**Kick-off: safety waste cap with ports for B53 canisters**

Laboratories that run liquid chromatographs collect solvent waste in open-necked canisters. Vapour escapes, static builds up, and each canister change twists the lines. We need a screw-on waste cap that solves all three. Plan for 3,000 a year. It sells in the middle of the market: cost matters, but a leak matters more.

**It must fit**
- Canister neck: B53 buttress thread, 54.0 mm outside, 47.5 mm root, 6.35 mm pitch, bore about 42 mm, at least 24 mm from rim to canister shoulder.
- Three capillaries, 3.2 mm outside, passing straight through ports threaded 1/4-28 UNF.
- One hose of 6 to 8.5 mm bore, from a port threaded NPT 1/8, with at least 2.5 mm clear bore.
- An exhaust filter with a GL14 neck (14.2 x 2.5), 10 mm long under a 20 mm shoulder, sealing on its end. The air path below it is at least 8 mm across.
- An earth lead with a 4 mm plug.

**It must do**
- Let the canister be changed with all lines connected and untwisted.
- Seal when closed by hand at 2 to 4 N m, and hold 0.1 bar for 60 seconds with the ports plugged.
- Hold each capillary against 10 N and the hose against 40 N. Capillary connections bear 0.4 N m.
- Drain charge from the liquid, down to 240 mm below the neck rim, through 1 megohm at most. The plug pulls with 15 N.

**Limits**
- Within a 90 mm circle and 90 mm above the neck rim, without lines and filter.
- 200 g at most.
- 5 to 40 °C, no working pressure; water, methanol, ethanol and acetonitrile.

The designer's answer:

## What the brief loads

Pressure is a small load: 0.1 bar on a 42 mm bore is 0.01 N/mm² × 1,385 mm² = 14 N. Closing by hand is the large one. With friction of 0.2 in the thread and 0.1 under the shoulder, 4 N m gives 4,000 / (26.4 × 0.238 + 25 × 0.1) = 455 N. The other loads are 0.4 N m on a capillary fitting, 10 N on a capillary, 40 N along the hose and 15 N on the earth plug.

## Keeping the lines still while the cap turns

| Question | Chosen | Alternative | Why it loses |
|---|---|---|---|
| Changing canisters | Threaded collar turning round a ported core | One-piece cap | Twists every line by up to 2.8 turns |
| Neck seal | PTFE lip over an O-ring | Bare FKM O-ring | Methanol and acetonitrile swell it |
| Reaching the liquid | Conductive plastic tube | Steel rod | Cannot be coiled for packing or cut with a knife |
| Fitting material | ETFE | PFA | Yields below 0.4 N m |

The core passes up through the collar. A 50.9 mm flange lies under the collar's shoulder, a 48.6 mm waist turns in its 49.2 mm opening, and a 49.8 mm bead above keeps the two together. The bead is 0.6 mm larger than the opening and is pressed through once. End play is 0.45 mm: 0.15 mm plus 0.3 mm up the bead's 45° underside.

PTFE grows by about half a percent as it warms through its transition near 20 °C. That is 0.25 mm on the flange, half of its 0.5 mm play.

## A thread that reaches the shoulder

The collar is moulded on a threaded spindle that unscrews. A chamber above the thread would need a wider plain end on the spindle, which could not pass the 51.4 mm ridge, so the thread runs right up to the shoulder. The flange must therefore be smaller than 51.4 mm, which leaves a pressing land only 0.85 mm wide. Its area is 134 mm², so 455 N gives 3.4 MPa on the PTFE. The 2.8 mm shoulder, taken as a cantilever of 2.2 mm, sees about 5 MPa.

One solid wall from the 54.5 mm thread to the 76 mm grip would be 10.75 mm thick. Cooling time goes with the square of the wall, about 22 times that of 2.3 mm. The collar therefore has two skirts, joined at the top. Six webs between them help to carry the hand's torque inward and hold the piece while the spindle turns out. There are 18 grip ribs, and six pairs of domed pins on top.

## Vapour must not find the rubber

The neck rim runs from 42 to 47.5 mm, so a 42 × 3 O-ring, centred on 45 mm, lies over its middle. A 0.5 mm lip, in one piece with the core, folds round the ring's inside and underside. At this seal the solvent meets PTFE, not rubber; the FKM is the spring that PTFE, which creeps, cannot be. At 455 N the ring carries 455 / 141 = 3.2 N per mm of length. I expect 15 to 25% squeeze at 2 to 4 N m, to be tested. No hard stop limits it.

## Six ports in a 49 mm circle

The opening limits the head to 49 mm. The filter needs most room: a 21.5 mm recess for its shoulder, leaving 1.25 mm of wall to the core's side, and less where the top edge is rounded. The port's floor lies 9.8 mm below the recess, so the 10 mm neck lands there before its shoulder does. A 14.4 mm groove lets the tap run out above that floor. The vent is 10 mm.

The underside is hollowed 43 mm wide, to 14 mm above the sealing face. Filled, it would add nearly 40 g and break the 200 g limit.

**Capillaries.** Each fitting is a hollow screw with its own ferrule. The ferrule's cone is about 26° in a 30° seat, so the tip closes first. Three quarters of a turn past touch advances it 0.68 mm, which closes it by up to 0.68 × 2 × tan 15° = 0.36 mm. The tube's clearance is 0.05 mm; the soft seat absorbs part of the rest. At 0.4 N m the thread root, 5.4 mm over a 3.45 mm bore, sees 15.5 MPa in shear. PFA yields near 8 MPa and ETFE near 16.

**Hose.** The deck is 41.3 mm above the rim, which leaves 48.7 mm of height. The connector uses 39.7 mm and leans 30° outward, away from the other ports. Crests of 7.3 and 9.4 mm serve the range of hoses. A 40 N pull bends the pipe's foot to about 8 MPa, ribs ignored; PP yields near 30.

**Earth.** A conductive stem screws into a fourth 1/4-28 port, sunk 4 mm so that the plain shank takes side loads. Its socket and lower bore are both blind. The lower bore grips a 300 mm conductive tube. As the hose connector is screwed out, its tip sweeps 14.6 mm round its port. A stem between the filter and that port, 10.6 mm from the latter, would have to come out first, which takes the earth off flammable waste. The stem therefore stands 24.8 mm away, which leaves 10.2 mm for half the plug's width.

## Pieces, materials and processes at 3,000 a year

| Piece | Material | Process | What it asks of the shape |
|---|---|---|---|
| Core | PTFE | Turned in two chuckings, ports milled | All ports upright; lip, groove and flange in one chucking |
| Collar | HDPE | Injection moulded, unscrewing spindle | Even walls, draft, thread to the shoulder |
| Fitting, 3 | ETFE | Injection moulded, split lengthwise | No parting line on the ferrule |
| Hose connector | PP | Injection moulded, split in the plane of the bend | Two straight drafted bores meeting at the knee |
| Earth stem | PP ESD | Turned from rod | Ferrule, thread and tube bore in one set-up |
| Earth label | PET film | Die-cut and wrapped | Just short of one turn |
| Label sleeve | LDPE shrink tube | Cut to length | One even wall |
| O-ring 42 × 3 | FKM, 70 Shore A | Bought | Groove of its own cord and bore |
| Dip tube 3.2 × 1.6 | Conductive PTFE | Bought | Push fit |

PTFE cannot be injection moulded, and this volume suits turning. The connector's slanted core pin is loaded by hand, which 3,000 shots allow.

## Order of assembly

1. Stretch the O-ring over the lip.
2. Press the core into the collar from below; check that it spins.
3. Screw in the hose connector. Its spout passes clear of the stem's place, so it also comes out with the earth in place.
4. Wrap the label on the stem and shrink the sleeve over it.
5. Screw the stem to first touch, push in the coiled dip tube from below, then tighten half a turn.
6. Add the three fittings and test for leaks and resistance.

## Check against the brief

| Target | Verdict |
|---|---|
| B53 neck, 24 mm rim to shoulder | Met: the collar's foot stays 2 mm clear before the gasket is squeezed, over 1 mm at 25% squeeze |
| Lines untwisted | Missed: the collar turns freely while running, but over the last 25 to 45° the flange can drag the core round, so the user holds its head. PTFE slides at both shoulder and rim, and the shoulder has the longer arm, 25 mm against 22.5 mm. Before release the core must stay still by itself, or the buyer must accept the hand on its head |
| Seal at 2 to 4 N m; 0.1 bar for 60 s | To be tested |
| Capillaries 3.2 mm, straight through | Straight path met; free sliding to be tested, as the smallest bore, 3.25 mm, leaves only 0.05 mm |
| 10 N on a capillary | To be tested |
| 0.4 N m on a fitting | Missed towards 40 °C: 15.5 MPa leaves almost no margin at room temperature, and ETFE weakens as it warms. Thread and capillary fix the section, so a stronger plastic for the fitting has to be found before release |
| Hose 6 to 8.5 mm; bore 2.5 mm | Fit to be tested, as a 7 mm hose must stretch by 34% over the 9.4 mm crest; bore met, 3.0 mm at the knee |
| 40 N on the hose | Connector's strength met; grip of the barbs and hold of the thread in the soft port to be tested |
| GL14 filter; 8 mm air path | Air path met, 10 mm; seal to be tested, as the neck lands only 0.2 mm before the shoulder |
| 4 mm plug, 15 N | Met: socket 20 mm deep; the pull puts 15 / 19.1 = 0.8 MPa in its wall and passes into the core through the stem's thread |
| 240 mm below the rim | Met: about 269 mm with the tube pulled straight |
| 1 megohm | To be tested: the tube takes up to 0.5 |
| 90 mm circle; 90 mm above the rim | Met: 79.5 mm; 81 mm |
| 200 g | Met: about 175 g |
| 5 to 40 °C, listed solvents | Materials chosen for it; soak to be tested |
| Middle-market cost | Not shown: not costed; pieces, moulds and assembly have to be priced at 3,000 a year |

I accept three trade-offs. Flat-bottomed 1/4-28 fittings do not seal on the conical seats. The cap must be lifted about 270 mm to clear an uncut dip tube. The HDPE collar would not bear an autoclave.

Two needs are still missed: the fittings lack a plastic that bears 0.4 N m when warm, and the core does not stay still by itself. A shoulder that slips before the rim does has to be worked out and tried. With arms of 25 and 22.5 mm, its friction must stay below 22.5 / 25 = 0.9 of the rim's, at up to 455 N. The model doesn't have this: its flange can still drag the core round.

design.py (build123d, millimetres) builds the pieces and their assembly, and ends with product, the parts list, where each made piece names the folder of its shop programs. Its other words: bodies: what moves as one, the first standing still; joins: how the copies of a body hold; joints: a tree, each at 0 in the pose drawn; after: joints that move first; holds_by: the pair that keeps a setting, or hand, or load; lifted: off the floor for this move; flexible: thin and springy; stops: copies that meet at the end of a range; order: each copy with the way it comes from, and how far; show: about six seconds of the product at work; comes_out: pulls right out; in_place: wound, tied or threaded where it sits; yearly: how many are made in a year; spec: the ratings, loads, sizes and flows of such a product.

FILE: design.py
"""Safety waste cap for a B53 canister: three capillary ports, a hose port, a filter port and an earth stem."""
from math import cos, radians, sin, tan

from build123d import *


# Standard faces
B53_D, B53_PITCH = 54.5, 6.35
B53_CREST = 51.4  # bore of its ridge, which is listed and not drawn
NECK_FREE = 24  # rim to shoulder of the shortest neck that the cap seals on
UNF_D, UNF_ROOT, UNF_PITCH = 6.35, 5.4, 0.907  # 1/4-28 UNF
NPT_MOUTH, NPT_PITCH, NPT_TAPER = 10.24, 0.941, 1 / 16  # NPT 1/8
NPT_D = NPT_MOUTH - 4 * NPT_TAPER  # port and stub are cut to that taper, but drawn straight at its size 4 down
GL14_D, GL14_PITCH = 14.2, 2.5  # GL14 of the exhaust filter
TUBE_D, TUBE_BORE = 3.2, 3.3  # capillary, and the bores that pass it
SOCKET_D, SOCKET_DEPTH = 4, 20  # 4 mm plug of the earth lead
TAP_LEAD, TAP_ROOM = 1.5, 0.25  # pitches of unfinished thread at a tap's tip; mm left under it

# Collar
COLLAR_H = 47
FOOT_D, FOOT_H, FOOT_RISE = 79.5, 5.5, 0.7
SKIRT_D, STEP_Z, STEP_RISE = 76, 29.2, 1.2
CROWN_D = 69.5
SKIRT_DRAFT, DRAFT, BORE_DRAFT = 2, 1, 0.6
EDGE_R, STEP_R, BLEND_R = 1.5, 1.2, 0.6
WALL, LEDGE_T, SHOULDER_T, LEAD_IN = 2.3, 1.8, 2.8, 0.6
OPENING_D = 49.2  # passes the core's head and snaps over its bead
THREAD_Z = 4  # on an inner skirt
THREAD_L = COLLAR_H - SHOULDER_T - THREAD_Z  # the ridge runs out at the shoulder, so that the mould's spindle unscrews
WEB_COUNT, WEB_T = 6, 1.4  # tie the inner skirt to the outer
RIB_COUNT, RIB_CIRCLE, RIB_D, RIB_DOME, RIB_Z, RIB_TOP = 18, 75.6, 3.4, 1.6, 4.5, 25.5
PIN_PAIRS, PIN_SPREAD, PIN_CIRCLE = 6, 13.5, 61.5
PIN_D, PIN_H, PIN_DOME, PIN_BLEND = 3.6, 4.3, 1.6, 0.3
COLLAR_TURN = 4

# Neck seal; heights from the lip's face
GASKET_BORE, CORD_D = 42, 3  # O-ring of 70 Shore A over the middle of the rim: squeezed 15 to 25% at 2 to 4 N m
LIP_D, LIP_T, FOLD_ANGLE = 49, 0.5, 45  # the lip is one with the core and folds round the inside of the ring
RING = ((GASKET_BORE + CORD_D) / 2, LIP_T + CORD_D / 2)
FOLD_R = CORD_D / 2 + LIP_T

# Core; heights from the lip's face
CORE_D, CORE_PROUD, CORE_EDGE = 49, 16.3, 0.8
BEAD_D, BEAD_UNDER, BEAD_RAMP = 49.8, 0.6, 2
WAIST_D = OPENING_D - 0.6  # between bead and flange; turns freely in the collar's opening, also when warm
FLANGE_D = B53_CREST - 0.5  # turns freely inside the ridge of the collar's thread
HOLLOW_D, HOLLOW_H = 43, 14
END_PLAY = 0.15  # and twice as much again up the bead; drawn with the flange up against the collar, as on a canister
CORE_Z, DECK_Z = NECK_FREE - 2, COLLAR_H + CORE_PROUD
CORE_H = DECK_Z - CORE_Z
FLANGE_Z, FLANGE_TOP = LIP_T + CORD_D, COLLAR_H - SHOULDER_T - CORE_Z
BEAD_Z = FLANGE_TOP + SHOULDER_T + END_PLAY + BEAD_UNDER
FOLD_END = (RING[0] - FOLD_R * cos(radians(FOLD_ANGLE)), RING[1] + FOLD_R * sin(radians(FOLD_ANGLE)))
HOLLOW_Z = FOLD_END[1] + (HOLLOW_D / 2 - FOLD_END[0]) / tan(radians(FOLD_ANGLE))

# Ports; depths from the deck
FITTING_AT = [(0.7, -14.8), (11, -14.8), (9, 15.5)]
HOSE_AT, STEM_AT, FILTER_AT = (16, 0), (-3, 16), (-12.5, 0)  # stem and plug stand clear of the hose connector's sweep
MOUTH, LEAD = 0.15, 0.5
PORT_DRILL, PORT_THREAD, PORT_DEPTH = 5.5, 8.5, 10  # full thread to 7.1
SEAT_D, SEAT_ANGLE, SEAT_R = 5.3, 30, 2
HOSE_DRILL, HOSE_THREAD, HOSE_DEPTH, HOSE_BORE = 8.7, 12, 14, 6  # drill and depth of an NPT 1/8 taper tap
RECESS_D, RECESS_DEPTH = 21.5, 2.5
FILTER_THREAD, RUN_OUT_D, VENT_D = 8.3, 14.4, 10
FILTER_TAP = FILTER_THREAD + TAP_LEAD * GL14_PITCH
FILTER_DEPTH = FILTER_TAP + TAP_ROOM
STEM_HOLE, STEM_SINK = 6.4, 4  # a fourth capillary port, sunk so that the stem's plain shank takes side loads

# Fitting; heights from the deck
FITTING_H, KNOB_D, KNOB_H, KNOB_EDGE = 8.3, 6.8, 5.2, 0.5
FLUTE_COUNT, FLUTE_D, FLUTE_DEPTH = 4, 3, 0.55
NECK_D, NECK_H, FUNNEL_D, FUNNEL_H = 5.6, 0.7, 4.3, 1
FITTING_THREAD, FERRULE_D, FERRULE_BORE, FERRULE_CONE, TIP_D = 6.2, SEAT_D, 3.25, 2.4, 4.2
VEE_TURNS, VEE_ROOT, VEE_MOUTH = 3, 0.16, 0.82
FERRULE_Z = -FITTING_THREAD - LEAD
TIP_DEPTH = PORT_DEPTH + (SEAT_D - TIP_D) / 2 / tan(radians(SEAT_ANGLE / 2))

# Hose connector; heights from the underside of its rim
STUB_L, STUB_EDGE, RIM_GAP = 8, 0.8, 0.2  # NPT 1/8, 10.44 at the rim: its root presses on four turns of the port's crests
STUB_D = NPT_D + 0.08  # drawn with part of its wedge of 0.2
RIM_D, RIM_T, RIM_EDGE = 11, 0.9, 0.4
PIPE_D = 8.2
GRIP_COUNT, GRIP_D, GRIP_H, GRIP_W, GRIP_FLANK, GRIP_EDGE = 6, 9.5, 11.4, 1.3, 45, 0.3
BEND_Z, BEND_R, BEND_ANGLE, HOSE_AIM = 12.5, 16, 30, 24
BARBS = [(PIPE_D, 3), (9.4, 3), (6.6, 9.6), (6.4, 13.6), (7.3, 13.6), (5.2, 18.7), (5, 20.5)]  # diameter, distance from the bend
INLET_D, OUTLET_D = 3.55, 5.2
KNEE_Z = BEND_Z + BEND_R * tan(radians(BEND_ANGLE / 2))
SPOUT = Plane((BEND_R * (1 - cos(radians(BEND_ANGLE))), 0, BEND_Z + BEND_R * sin(radians(BEND_ANGLE))),
              x_dir=(cos(radians(BEND_ANGLE)), 0, -sin(radians(BEND_ANGLE))),
              z_dir=(sin(radians(BEND_ANGLE)), 0, cos(radians(BEND_ANGLE))))
TIP = SPOUT.offset(BARBS[-1][1])

# Earth stem; heights from the deck
STEM_D, STEM_H, STEM_EDGE = UNF_D, 29.2, 0.3
STEM_NIP = UNF_PITCH / 2  # drawn tight, half a turn into its seat
STEM_DROP = STEM_SINK + STEM_NIP
DIP_HOLE, DIP_GRIP, DRILL_POINT = TUBE_D - 0.1, 6, 140  # push fit for the dip tube
LABEL_Z, LABEL_H, LABEL_T, LABEL_WRAP = 15.5, 12.5, 0.1, 355
SLEEVE_Z, SLEEVE_H, SLEEVE_D = 14.2, 14.2, 7.55
SLEEVE_BORE = STEM_D + 2 * LABEL_T - 0.1  # shrunk on

# Dip tube, 300 long; it comes coiled inside the collar and is pulled straight to hang in the waste
DIP_BORE, DIP_STRAIGHT, DIP_BEND = 1.6, 18, 18
COIL_R, COIL_PITCH, COIL_TURNS, COIL_AIM = 12, 3.5, 3.35, 90
DIP_Z = DECK_Z - STEM_DROP - TIP_DEPTH + DIP_GRIP

UP = (Align.CENTER, Align.CENTER, Align.MIN)
DOWN = (Align.CENTER, Align.CENTER, Align.MAX)


def lean(height, angle=DRAFT):
    return height * tan(radians(angle))


def drill_point(d):
    return lean(d / 2, 90 - DRILL_POINT / 2)


def corners(sketch, *points):
    return [sketch.vertices().sort_by_distance((*p, 0))[0] for p in points]


def make_collar():
    foot, skirt, crown, bore, opening = FOOT_D / 2, SKIRT_D / 2, CROWN_D / 2, B53_D / 2, OPENING_D / 2
    ceiling, ledge = COLLAR_H - SHOULDER_T, STEP_Z - LEDGE_T
    foot_edge = (foot - lean(FOOT_H), FOOT_H)
    skirt_root = (skirt, FOOT_H + FOOT_RISE)
    step_edge = (skirt - lean(STEP_Z - FOOT_H, SKIRT_DRAFT), STEP_Z)
    step_root = (crown, STEP_Z + STEP_RISE)
    top_edge = (crown - lean(COLLAR_H - STEP_Z), COLLAR_H)
    chamber = (bore, ceiling)
    roof = [(bore + WALL + lean(ceiling - THREAD_Z, BORE_DRAFT), ceiling), (top_edge[0] - WALL, ceiling)]
    under_step = [(crown - WALL, ledge + STEP_RISE), (step_edge[0] - WALL, ledge)]
    in_foot = [(skirt - WALL, FOOT_H - FOOT_RISE), (foot - WALL - lean(FOOT_H - WALL), FOOT_H - WALL)]
    with BuildPart() as collar:
        with BuildSketch(Plane.XZ) as section:
            Polygon((foot, 0), foot_edge, skirt_root, step_edge, step_root, top_edge, (opening, COLLAR_H), (opening, ceiling),
                    chamber, (bore, THREAD_Z), (bore + LEAD_IN, THREAD_Z - LEAD_IN), (bore + WALL, THREAD_Z - LEAD_IN),
                    *roof, *under_step, *in_foot, (foot - WALL, 0), align=None)
            fillet(corners(section, top_edge, under_step[0]), EDGE_R)
            fillet(corners(section, step_edge), STEP_R)
            fillet(corners(section, foot_edge, skirt_root, step_root, chamber, *roof, under_step[1], *in_foot), BLEND_R)
        revolve(axis=Axis.Z)
        # Grip ribs: half-round, domed at the top, running into the foot
        with BuildPart(mode=Mode.PRIVATE) as rib:
            with Locations(Location((RIB_CIRCLE / 2, 0, RIB_Z), (0, -SKIRT_DRAFT, 0))):
                Cylinder(RIB_D / 2, RIB_TOP - RIB_Z, align=UP)
            fillet(rib.edges().filter_by(GeomType.CIRCLE).sort_by(Axis.Z)[-1], RIB_DOME)
        with PolarLocations(0, RIB_COUNT, 180 / RIB_COUNT):
            add(rib.part)
        # Pairs of domed pins on the shoulder
        with BuildPart(mode=Mode.PRIVATE) as pin:
            with BuildSketch(Plane.XZ) as section:
                root, tip = (PIN_D / 2, 0), (PIN_D / 2 - lean(PIN_H, SKIRT_DRAFT), PIN_H)
                Polygon((0, 0), root, tip, (0, PIN_H), align=None)
                fillet(corners(section, tip), PIN_DOME)
            revolve(axis=Axis.Z)
        for side in (-1, 1):
            with Locations((0, 0, COLLAR_H)), PolarLocations(PIN_CIRCLE / 2, PIN_PAIRS, side * PIN_SPREAD / 2):
                add(pin.part)
        feet = collar.edges().filter_by(GeomType.CIRCLE).filter_by_position(Axis.Z, COLLAR_H - 0.01, COLLAR_H + 0.01)
        fillet(feet.filter_by(lambda e: e.radius < PIN_D), PIN_BLEND)
        # Webs between the skirts
        with BuildSketch(Plane.XY.offset(ceiling)):
            with PolarLocations((bore + crown) / 2, WEB_COUNT):
                Rectangle(crown - bore - WALL, WEB_T)
        extrude(amount=STEP_Z - ceiling, taper=BORE_DRAFT)
    return collar.part


def make_seat():
    """The room of a ferrule's seat: a slim cone with a round end, from z = 0 down."""
    apex = (0, -SEAT_D / 2 / tan(radians(SEAT_ANGLE / 2)))
    with BuildPart() as seat:
        with BuildSketch(Plane.XZ) as section:
            Polygon((-SEAT_D / 2, 0), apex, (SEAT_D / 2, 0), align=None)
            fillet(corners(section, apex), SEAT_R)
            split(bisect_by=Plane.YZ)
        revolve(axis=Axis.Z)
    return seat.part


def make_core():
    """The collar presses on the flange and turns under the bead. The lip meets the neck's rim and keeps the waste off the gasket."""
    seat = make_seat()
    head, waist, flange, hollow = CORE_D / 2, WAIST_D / 2, FLANGE_D / 2, HOLLOW_D / 2
    with BuildPart() as core:
        with BuildSketch(Plane.XZ) as section:
            with BuildLine():
                Polyline(FOLD_END, (hollow, HOLLOW_Z), (hollow, HOLLOW_H), (0, HOLLOW_H), (0, CORE_H), (head, CORE_H),
                         (head, BEAD_Z + BEAD_RAMP), (BEAD_D / 2, BEAD_Z), (waist, BEAD_Z - BEAD_UNDER),
                         (waist, FLANGE_TOP), (flange, FLANGE_TOP), (flange, FLANGE_Z), (RING[0], FLANGE_Z))
                ThreePointArc((RING[0], FLANGE_Z), (GASKET_BORE / 2, RING[1]), (RING[0], LIP_T))
                Polyline((RING[0], LIP_T), (LIP_D / 2, LIP_T), (LIP_D / 2, 0), (RING[0], 0))
                ThreePointArc((RING[0], 0), (RING[0] - FOLD_R, RING[1]), FOLD_END)
            make_face()
            fillet(corners(section, (head, CORE_H)), CORE_EDGE)
        revolve(axis=Axis.Z)
        deck = Plane.XY.offset(CORE_H)
        # Ports of the capillaries and the earth stem, 1/4-28 UNF, with a conical seat for the ferrule in the floor
        with Locations(deck), Locations(*FITTING_AT, (*STEM_AT, -STEM_SINK)):
            Hole(UNF_D / 2, PORT_THREAD)
            CounterBoreHole(TUBE_BORE / 2, PORT_DRILL / 2, PORT_DEPTH, CORE_H)
            with Locations((0, 0, -PORT_DEPTH)):
                add(seat, mode=Mode.SUBTRACT)
        with Locations(deck), Locations(*FITTING_AT, STEM_AT):
            CounterSinkHole(UNF_D / 2, UNF_D / 2 + MOUTH, STEM_SINK, 90)
        with Locations(deck), Locations(STEM_AT):
            Hole(STEM_HOLE / 2, STEM_SINK)
        # Hose port, NPT 1/8
        with Locations(deck), Locations(HOSE_AT):
            CounterBoreHole(HOSE_BORE / 2, HOSE_DRILL / 2, HOSE_DEPTH, CORE_H)
            CounterSinkHole(NPT_D / 2, NPT_MOUTH / 2 + MOUTH, HOSE_THREAD, 90)
        # Filter port, GL14: the tap runs out in a groove, so that the filter's stem reaches the floor and seals there
        with Locations(deck), Locations(FILTER_AT):
            Hole(RECESS_D / 2, RECESS_DEPTH)
            with Locations((0, 0, -RECESS_DEPTH)):
                CounterSinkHole(GL14_D / 2, GL14_D / 2 + LEAD, FILTER_THREAD - RECESS_DEPTH, 90)
            with Locations((0, 0, -FILTER_THREAD)):
                Cylinder(RUN_OUT_D / 2, FILTER_DEPTH - FILTER_THREAD, align=DOWN, mode=Mode.SUBTRACT)
            Hole(VENT_D / 2, CORE_H)
    return core.part


def make_gasket():
    with BuildPart() as gasket:
        Torus(RING[0], CORD_D / 2)
    return gasket.part


def ferrule(drop=0):
    """Outline from the ferrule's tip to the start of the thread. It is slimmer than its seat, so that the tip closes first."""
    points = [(TIP_D, -TIP_DEPTH), (FERRULE_D, FERRULE_CONE - TIP_DEPTH), (FERRULE_D, FERRULE_Z), (UNF_D, -FITTING_THREAD)]
    return [(d / 2, z - drop) for d, z in points]


def make_fitting():
    """Hollow screw, 1/4-28 UNF; its seat closes the ferrule on the capillary."""
    knob_z = FITTING_H - KNOB_H
    neck_z = knob_z - NECK_H
    flank = (UNF_D - NECK_D) / 2 * tan(radians(30))
    with BuildPart() as fitting:
        with BuildSketch(Plane.XZ):
            Polygon((FERRULE_BORE / 2, -TIP_DEPTH), *ferrule(), (UNF_D / 2, neck_z - flank),
                    (NECK_D / 2, neck_z), (NECK_D / 2, knob_z - KNOB_EDGE / 2), (KNOB_D / 2, knob_z + KNOB_EDGE / 2),
                    (KNOB_D / 2, FITTING_H - KNOB_EDGE), (KNOB_D / 2 - KNOB_EDGE, FITTING_H),
                    (FUNNEL_D / 2, FITTING_H), (FERRULE_BORE / 2 + lean(FITTING_H - FERRULE_Z, BORE_DRAFT), FITTING_H - FUNNEL_H),
                    (FERRULE_BORE / 2, FERRULE_Z), align=None)
        revolve(axis=Axis.Z)
        # The turns of the thread that stand above the deck; the rest is drawn plain
        with BuildLine() as turn:
            Helix(UNF_PITCH, UNF_PITCH, UNF_D / 2)
        with BuildSketch(Plane.XZ) as vee:
            root, mouth = UNF_ROOT / 2, UNF_D / 2 + 0.05
            Polygon((root, -VEE_ROOT / 2), (mouth, -VEE_MOUTH / 2), (mouth, VEE_MOUTH / 2), (root, VEE_ROOT / 2), align=None)
        groove = sweep(vee.sketch, turn.line, is_frenet=True, mode=Mode.PRIVATE)
        for k in range(VEE_TURNS):
            add(Pos(0, 0, (k - 0.5) * UNF_PITCH) * groove, mode=Mode.SUBTRACT)
        # Flutes between the four lobes of the head
        with BuildSketch(Plane.XY.offset(neck_z)):
            with PolarLocations((KNOB_D + FLUTE_D) / 2 - FLUTE_DEPTH, FLUTE_COUNT, 45):
                Circle(FLUTE_D / 2)
        extrude(amount=FITTING_H, mode=Mode.SUBTRACT)
    return fitting.part


def make_hose_bores():
    """The two straight bores that meet at the knee: from the thread, and from the tip."""
    with BuildPart() as lower:
        with BuildSketch(Plane.XY.offset(-STUB_L)):
            Circle(OUTLET_D / 2)
        extrude(amount=STUB_L + KNEE_Z, taper=BORE_DRAFT)
    with BuildPart() as upper:
        with BuildSketch(TIP):
            Circle(INLET_D / 2)
        extrude(amount=-(BARBS[-1][1] + KNEE_Z - BEND_Z + 1.5), taper=BORE_DRAFT)
        split(bisect_by=Plane.XY.offset(KNEE_Z))
    return lower.part, upper.part


def make_hose_connector():
    stub = STUB_D / 2
    with BuildPart() as connector:
        # Stub, NPT 1/8, with its rim
        with BuildSketch(Plane.XZ) as section:
            Polygon((0, -STUB_L), (stub - STUB_EDGE, -STUB_L), (stub, STUB_EDGE - STUB_L), (stub, 0), (RIM_D / 2, 0),
                    (RIM_D / 2, RIM_T), (PIPE_D / 2, RIM_T), (PIPE_D / 2, BEND_Z), (0, BEND_Z), align=None)
            fillet(corners(section, (RIM_D / 2, RIM_T)), RIM_EDGE)
        revolve(axis=Axis.Z)
        # Bend
        with BuildSketch(Plane.XY.offset(BEND_Z)):
            Circle(PIPE_D / 2)
        revolve(axis=Axis((BEND_R, 0, BEND_Z), (0, 1, 0)), revolution_arc=BEND_ANGLE)
        # Barbs for hose of 6 to 8.5 bore
        with BuildSketch(Plane(SPOUT.origin, SPOUT.x_dir, (0, -1, 0))):
            Polygon((0, 0), (PIPE_D / 2, 0), *[(d / 2, s) for d, s in BARBS], (0, BARBS[-1][1]), align=None)
        revolve(axis=Axis(SPOUT.origin, SPOUT.z_dir))
        # Grip ribs
        root = PIPE_D / 2 - 0.5
        spread = GRIP_W / 2 + lean(GRIP_D / 2 - root, GRIP_FLANK)
        with BuildSketch(Plane.XY.offset(RIM_T)):
            with PolarLocations(0, GRIP_COUNT):
                Polygon((root, -spread), (GRIP_D / 2, -GRIP_W / 2), (GRIP_D / 2, GRIP_W / 2), (root, spread), align=None)
        extrude(amount=GRIP_H - RIM_T)
        crests = connector.edges().filter_by(GeomType.LINE).filter_by_position(Axis.Z, GRIP_H - 0.01, GRIP_H + 0.01)
        chamfer(crests.filter_by(lambda e: abs(e.length - GRIP_W) < 0.01), GRIP_EDGE)
        add(make_hose_bores(), mode=Mode.SUBTRACT)
    return connector.part


def make_earth_stem():
    """Screws in like a fitting: its ferrule seals in the core and grips the dip tube. Both bores are blind, so no vapour leaves here."""
    tip = -STEM_DROP - TIP_DEPTH
    with BuildPart() as stem:
        with BuildSketch(Plane.XZ):
            Polygon((0, tip), *ferrule(STEM_DROP), (STEM_D / 2, STEM_H - STEM_EDGE), (STEM_D / 2 - STEM_EDGE, STEM_H), (0, STEM_H), align=None)
        revolve(axis=Axis.Z)
        # Socket for a 4 mm plug
        with Locations((0, 0, STEM_H)):
            CounterSinkHole(SOCKET_D / 2, SOCKET_D / 2 + LEAD, SOCKET_DEPTH, 90)
        with Locations((0, 0, STEM_H - SOCKET_DEPTH)):
            Cone(0, SOCKET_D / 2, drill_point(SOCKET_D), align=DOWN, mode=Mode.SUBTRACT)
        # Bore for the dip tube
        with Locations(Location((0, 0, tip), (180, 0, 0))):
            CounterSinkHole(DIP_HOLE / 2, DIP_HOLE / 2 + MOUTH, DIP_GRIP, 90)
        with Locations((0, 0, tip + DIP_GRIP)):
            Cone(DIP_HOLE / 2, 0, drill_point(DIP_HOLE), align=UP, mode=Mode.SUBTRACT)
    return stem.part


def make_dip_tube():
    with BuildPart() as tube:
        with BuildLine():
            drop = Line((0, 0, 0), (0, 0, -DIP_STRAIGHT))
            coil = Helix(COIL_PITCH, COIL_TURNS * COIL_PITCH, COIL_R, mode=Mode.PRIVATE)
            coil = Location((-COIL_R, 0, -DIP_STRAIGHT - DIP_BEND), (180, 0, 90)) * coil
            Spline(drop @ 1, coil @ 0, tangents=(drop % 1, coil % 0))
            add(coil)
        with BuildSketch():
            Circle(TUBE_D / 2)
            Circle(DIP_BORE / 2, mode=Mode.SUBTRACT)
        sweep()
    return tube.part


def make_earth_label():
    with BuildPart() as label:
        with BuildSketch(Plane.XZ):
            with Locations((STEM_D / 2, 0)):
                Rectangle(LABEL_T, LABEL_H, align=Align.MIN)
        revolve(axis=Axis.Z, revolution_arc=LABEL_WRAP)
    return label.part


def make_label_sleeve():
    with BuildPart() as sleeve:
        with BuildSketch():
            Circle(SLEEVE_D / 2)
            Circle(SLEEVE_BORE / 2, mode=Mode.SUBTRACT)
        extrude(amount=SLEEVE_H)
    return sleeve.part


if __name__ == "__main__":
    fitting = make_fitting()
    assembly = Compound(children=[
        Location((0, 0, CORE_Z)) * make_core(),  # Core-1
        Location((0, 0, CORE_Z + RING[1])) * make_gasket(),  # Gasket-1
        Location((0, 0, 0), COLLAR_TURN) * make_collar(),  # Collar-1
        *[Location((*at, DECK_Z)) * fitting for at in FITTING_AT],  # Fitting
        Location((*HOSE_AT, DECK_Z + RIM_GAP), HOSE_AIM) * make_hose_connector(),  # Hose connector-1
        Location((*STEM_AT, DECK_Z)) * make_earth_stem(),  # Earth stem-1
        Location((*STEM_AT, DECK_Z + LABEL_Z), 90) * make_earth_label(),  # Earth label-1
        Location((*STEM_AT, DECK_Z + SLEEVE_Z)) * make_label_sleeve(),  # Label sleeve-1
        Location((*STEM_AT, DIP_Z), COIL_AIM) * make_dip_tube(),  # Dip tube-1
    ])

AXIS = [0, 0, 1]
NIP = 270  # past first touch; the seat gives too, and the ferrule is left 0.1 tight on the capillary
OUT = 3600  # ten turns free a fitting or the connector
STEM_OUT = 7200  # the stem sits deeper: twenty turns lift its tip clear of the deck
RIM_DOWN = -round(360 * RIM_GAP / NPT_PITCH)
COLLAR_GRIP = [SKIRT_D / 2, 0, (FOOT_H + RIB_TOP) / 2]
FITTING_GRIP = [FITTING_AT[0][0] + KNOB_D / 2, FITTING_AT[0][1], DECK_Z + FITTING_H - KNOB_H / 2]
INLET = Plane(Location((*HOSE_AT, DECK_Z + RIM_GAP), HOSE_AIM) * TIP.location)
HOSE_TIP = list(INLET.origin)


def thread(male, d, pitch, at, top, length, **form):
    return {"male": male, "d": d, "pitch": pitch, "from": [*at, top], "to": [*at, top - length], **form}


THREADS = {
    "Collar": [thread(False, B53_D, B53_PITCH, (0, 0), THREAD_Z + THREAD_L, THREAD_L)],
    "Fitting": [thread(True, UNF_D, UNF_PITCH, (0, 0), 0, FITTING_THREAD)],
    "Hose connector": [thread(True, NPT_D, NPT_PITCH, (0, 0), 0, STUB_L, taper=NPT_TAPER)],
    "Earth stem": [thread(True, UNF_D, UNF_PITCH, (0, 0), 1 - STEM_DROP, FITTING_THREAD + 1)],
    "Core": [*[thread(False, UNF_D, UNF_PITCH, at, CORE_H, PORT_THREAD) for at in FITTING_AT],
             thread(False, UNF_D, UNF_PITCH, STEM_AT, CORE_H - STEM_SINK, PORT_THREAD),
             thread(False, NPT_D, NPT_PITCH, HOSE_AT, CORE_H, HOSE_THREAD, taper=NPT_TAPER),
             thread(False, GL14_D, GL14_PITCH, FILTER_AT, CORE_H - RECESS_DEPTH, FILTER_THREAD - RECESS_DEPTH)],
}

product = {
    "name": "B53 safety waste cap",
    "yearly": 3000,
    "pieces": {
        "Core": {"folder": "core", "material": "PTFE", "finish": "#f4f4f4 plastic", "threads": THREADS["Core"]},
        "Gasket": {"bought": f"ORING {GASKET_BORE}x{CORD_D}", "material": "rubber FKM", "finish": "black rubber"},
        "Collar": {"folder": "collar", "material": "HDPE", "finish": "#ecebe7 plastic", "threads": THREADS["Collar"]},
        "Fitting": {"folder": "fitting", "material": "ETFE", "finish": "#0a8cee plastic", "threads": THREADS["Fitting"]},
        "Hose connector": {"folder": "hose_connector", "material": "PP", "finish": "#183a62 plastic", "threads": THREADS["Hose connector"]},
        "Earth stem": {"folder": "earth_stem", "material": "PP ESD", "finish": "black plastic",
                       "threads": THREADS["Earth stem"]},
        "Earth label": {"folder": "earth_label", "material": "PET", "finish": "#cfd42a plastic", "flexible": True},
        "Label sleeve": {"folder": "label_sleeve", "material": "LDPE", "finish": "clear", "flexible": True},  # cross-linked
        "Dip tube": {"bought": "conductive PTFE tube 3.2 x 1.6, 300 long, under 0.5 megohm", "material": "PTFE", "finish": "black plastic",
                     "grams": 4, "flexible": True},
    },
    "bodies": {"core": ["Core-1"], "collar": ["Collar-1"], "connector": ["Hose connector-1"],
               "stem": ["Earth stem-1", "Earth label-1", "Label sleeve-1"], "dip tube": ["Dip tube-1"],
               **{f"fitting {n}": [f"Fitting-{n}"] for n in (1, 2, 3)}},
    "joins": [["Collar-1", "Core-1", "snap"],
              ["Earth label-1", "Earth stem-1", "glue"],  # its tacky back only holds it until the sleeve is on
              ["Label sleeve-1", "Earth label-1", "press"]],  # slid on loose and shrunk at 110 C
    "joints": [
        {"name": "collar", "type": "hinge", "on": "core", "moves": "collar", "at": [0, 0, COLLAR_H - SHOULDER_T / 2], "axis": AXIS},
        {"name": "stem", "type": "screw", "on": "core", "moves": "stem", "at": [*STEM_AT, DECK_Z], "axis": AXIS,
         "pitch": UNF_PITCH, "range": [0, STEM_OUT], "comes_out": True, "after": {"dip tube": DIP_GRIP}, "holds_by": ["Earth stem-1", "Core-1"]},
        {"name": "dip tube", "type": "slide", "on": "core", "moves": "dip tube", "at": [*STEM_AT, DIP_Z], "axis": [0, 0, -1],
         "range": [0, DIP_STRAIGHT], "comes_out": True, "lifted": True, "holds_by": ["Dip tube-1", "Earth stem-1"]},
        {"name": "aim", "type": "screw", "on": "core", "moves": "connector", "at": [*HOSE_AT, DECK_Z], "axis": AXIS,
         "pitch": NPT_PITCH, "range": [RIM_DOWN, OUT], "comes_out": True, "holds_by": ["Hose connector-1", "Core-1"]},
        *[{"name": f"fitting {n}", "type": "screw", "on": "core", "moves": f"fitting {n}", "at": [*at, DECK_Z], "axis": AXIS,
           "pitch": UNF_PITCH, "range": [-NIP, OUT], "comes_out": True, "holds_by": [f"Fitting-{n}", "Core-1"]}
          for n, at in enumerate(FITTING_AT, 1)],
    ],
    "stops": [*[{"joint": f"fitting {n}", "at": -NIP, "between": [f"Fitting-{n}", "Core-1"]} for n in (1, 2, 3)],
              {"joint": "aim", "at": RIM_DOWN, "between": ["Hose connector-1", "Core-1"]},
              {"joint": "stem", "at": 0, "between": ["Earth stem-1", "Core-1"]},
              {"joint": "dip tube", "at": 0, "between": ["Dip tube-1", "Earth stem-1"]}],
    "order": [
        {"put": ["Core-1"]},
        {"put": ["Gasket-1"], "from": [0, 0, -1], "travel": 6},
        {"put": ["Collar-1"], "from": [0, 0, 1], "travel": 70},
        {"put": ["Hose connector-1"], "from": [0, 0, 1], "travel": 12},
        {"group": "stem", "steps": [{"put": ["Earth stem-1"]}, {"put": ["Earth label-1"], "in_place": "wound"},
                                    {"put": ["Label sleeve-1"], "from": [0, 0, 1], "travel": 20}]},
        {"put": ["@stem"], "from": [0, 0, 1], "travel": 20},
        {"put": ["Dip tube-1"], "from": [0, 0, -1], "travel": 60},
        {"put": ["Fitting-1", "Fitting-2", "Fitting-3"], "from": [0, 0, 1], "travel": 15},
    ],
    "show": [
        {"move": {"collar": -360}, "seconds": 2.5},
        {"move": {"fitting 1": 1080, "fitting 2": 1080, "fitting 3": 1080, "aim": -60}, "seconds": 1.8},
        {"move": {"fitting 1": 0, "fitting 2": 0, "fitting 3": 0, "aim": 0}, "seconds": 1.8},
    ],
    "spec": {
        "size": [FOOT_D, FOOT_D, 103], "grams": 175, "range_c": [5, 40], "bar": 0.1,
        # Of the capillary ports only the thread is standard: flat-bottom fittings are not for their conical seats
        "mates": [["Core-1", "GL14 cap"], ["Core-1", "UNF 1/4"], ["Core-1", "NPT 1/8"], ["Earth stem-1", "4 mm socket"]],
        "wetted": ["Core-1", "Fitting-1", "Fitting-2", "Fitting-3", "Hose connector-1", "Earth stem-1", "Dip tube-1"],
        "meets": ["water", "ethanol", "methanol", "acetonitrile"],
        "loads": [{"joint": "fitting 1", "newton_metres": 0.4},
                  {"on": "Hose connector-1", "newtons": 40, "way": list(INLET.z_dir), "at": HOSE_TIP},
                  {"on": "Earth stem-1", "newtons": 15, "way": AXIS, "at": [*STEM_AT, DECK_Z + STEM_H]}],
        "flows": [{"of": "solvent", "bar": 0.1, "in": list(INLET.offset(-1).origin), "out": [*HOSE_AT, CORE_Z + HOLLOW_H + 2], "bore": 3},
                  *[{"of": "solvent", "bar": 0.1, "in": [*at, DECK_Z + FITTING_H - 1], "out": [*at, CORE_Z + HOLLOW_H + 2], "bore": 3.2}
                    for at in FITTING_AT],
                  {"of": "air", "bar": 0.1, "in": [*FILTER_AT, CORE_Z + HOLLOW_H + 2], "out": [*FILTER_AT, DECK_Z - RECESS_DEPTH - 1], "bore": 9.5}],
        # Where a mate is pushed or screwed in, "grip" names the piece that takes it; the forces of mates are estimates
        "acts": [
            {"act": "screw cap", "mate": "waste canister", "from": 0, "to": 900, "grip": "Collar-1", "at": COLLAR_GRIP,
             "by": [["Collar-1", "Core-1"], "Gasket-1"], "curve": [[0, 40], [870, 100], [885, 1400], [900, 3000]], "source": "worked"},
            {"act": "turn the loose collar round the core", "joint": "collar", "from": 0, "to": -360, "grip": "Collar-1", "at": COLLAR_GRIP,
             "hold": "Core-1", "by": [["Collar-1", "Core-1"]], "curve": [[0, 4], [-10, 3], [-360, 3]], "source": "worked"},
            {"act": "plug in the earth lead", "mate": "4 mm plug", "from": 0, "to": 18, "grip": "Earth stem-1", "at": [*STEM_AT, DECK_Z + STEM_H],
             "hold": "Collar-1", "by": ["spring of the plug"], "curve": [[0, 0], [4, 3], [18, 4]], "source": "worked"},
            {"act": "fitting nut open", "joint": "fitting 1", "from": -NIP, "to": 2300, "grip": "Fitting-1", "at": FITTING_GRIP, "hold": "Core-1",
             "by": [["Fitting-1", "Core-1"]], "curve": [[-NIP, 200], [-90, 45], [0, 5], [2300, 5]], "source": "worked"},
            {"act": "feed a capillary", "mate": "capillary 3.2", "from": 0, "to": 70, "grip": "Fitting-1", "at": [*FITTING_AT[0], DECK_Z + FITTING_H],
             "hold": "Core-1", "by": ["rubbing of the tube"], "curve": [[0, 0], [20, 0.5], [70, 1]], "source": "worked"},
            {"act": "fitting nut", "joint": "fitting 1", "from": 2300, "to": -NIP, "grip": "Fitting-1", "at": FITTING_GRIP, "hold": "Core-1",
             "by": [["Fitting-1", "Core-1"]], "curve": [[2300, 5], [0, 5], [-90, 60], [-180, 170], [-NIP, 300]], "source": "worked"},
            {"act": "aim the hose connector", "joint": "aim", "from": 0, "to": -60, "grip": "Hose connector-1",
             "at": [HOSE_AT[0] + GRIP_D / 2, HOSE_AT[1], DECK_Z + GRIP_H / 2], "hold": "Core-1",
             "by": [["Hose connector-1", "Core-1"], "taper of the pipe thread"], "curve": [[0, 280], [-5, 240], [-60, 340]], "source": "worked"},
            {"act": "hose on barb", "mate": "hose of 8 bore", "from": 0, "to": 20, "grip": "Hose connector-1", "at": HOSE_TIP, "hold": "Core-1",
             "by": ["stretch of the hose"], "curve": [[0, 0], [13, 2], [17.5, 40], [20, 25]], "source": "worked"},
            {"act": "screw in the filter", "mate": "GL14 neck", "from": 0, "to": 1400, "grip": "Core-1", "at": [*FILTER_AT, DECK_Z],
             "hold": "Collar-1", "by": ["seal of the filter"], "curve": [[0, 10], [1340, 20], [1400, 500]], "source": "worked"},
            {"act": "screw cap open", "mate": "waste canister", "from": 900, "to": 0, "grip": "Collar-1", "at": COLLAR_GRIP,
             "by": [["Collar-1", "Core-1"], "Gasket-1"], "curve": [[900, 2200], [885, 1000], [870, 100], [0, 40]], "source": "worked"},
            {"act": "lift", "mate": "waste canister", "from": 0, "to": 300, "grip": "Collar-1", "at": COLLAR_GRIP,
             "by": ["weight"], "curve": [[0, 1.7], [300, 1.7]], "source": "worked"},
            {"act": "unscrew the earth stem", "joint": "stem", "from": 0, "to": 2300, "grip": "Earth stem-1",
             "at": [STEM_AT[0], STEM_AT[1] - STEM_D / 2, DECK_Z + SLEEVE_Z - 4], "hold": "Core-1",
             "by": [["Earth stem-1", "Core-1"]], "curve": [[0, 120], [90, 45], [180, 5], [2300, 5]], "source": "worked"},
        ],
    },
}
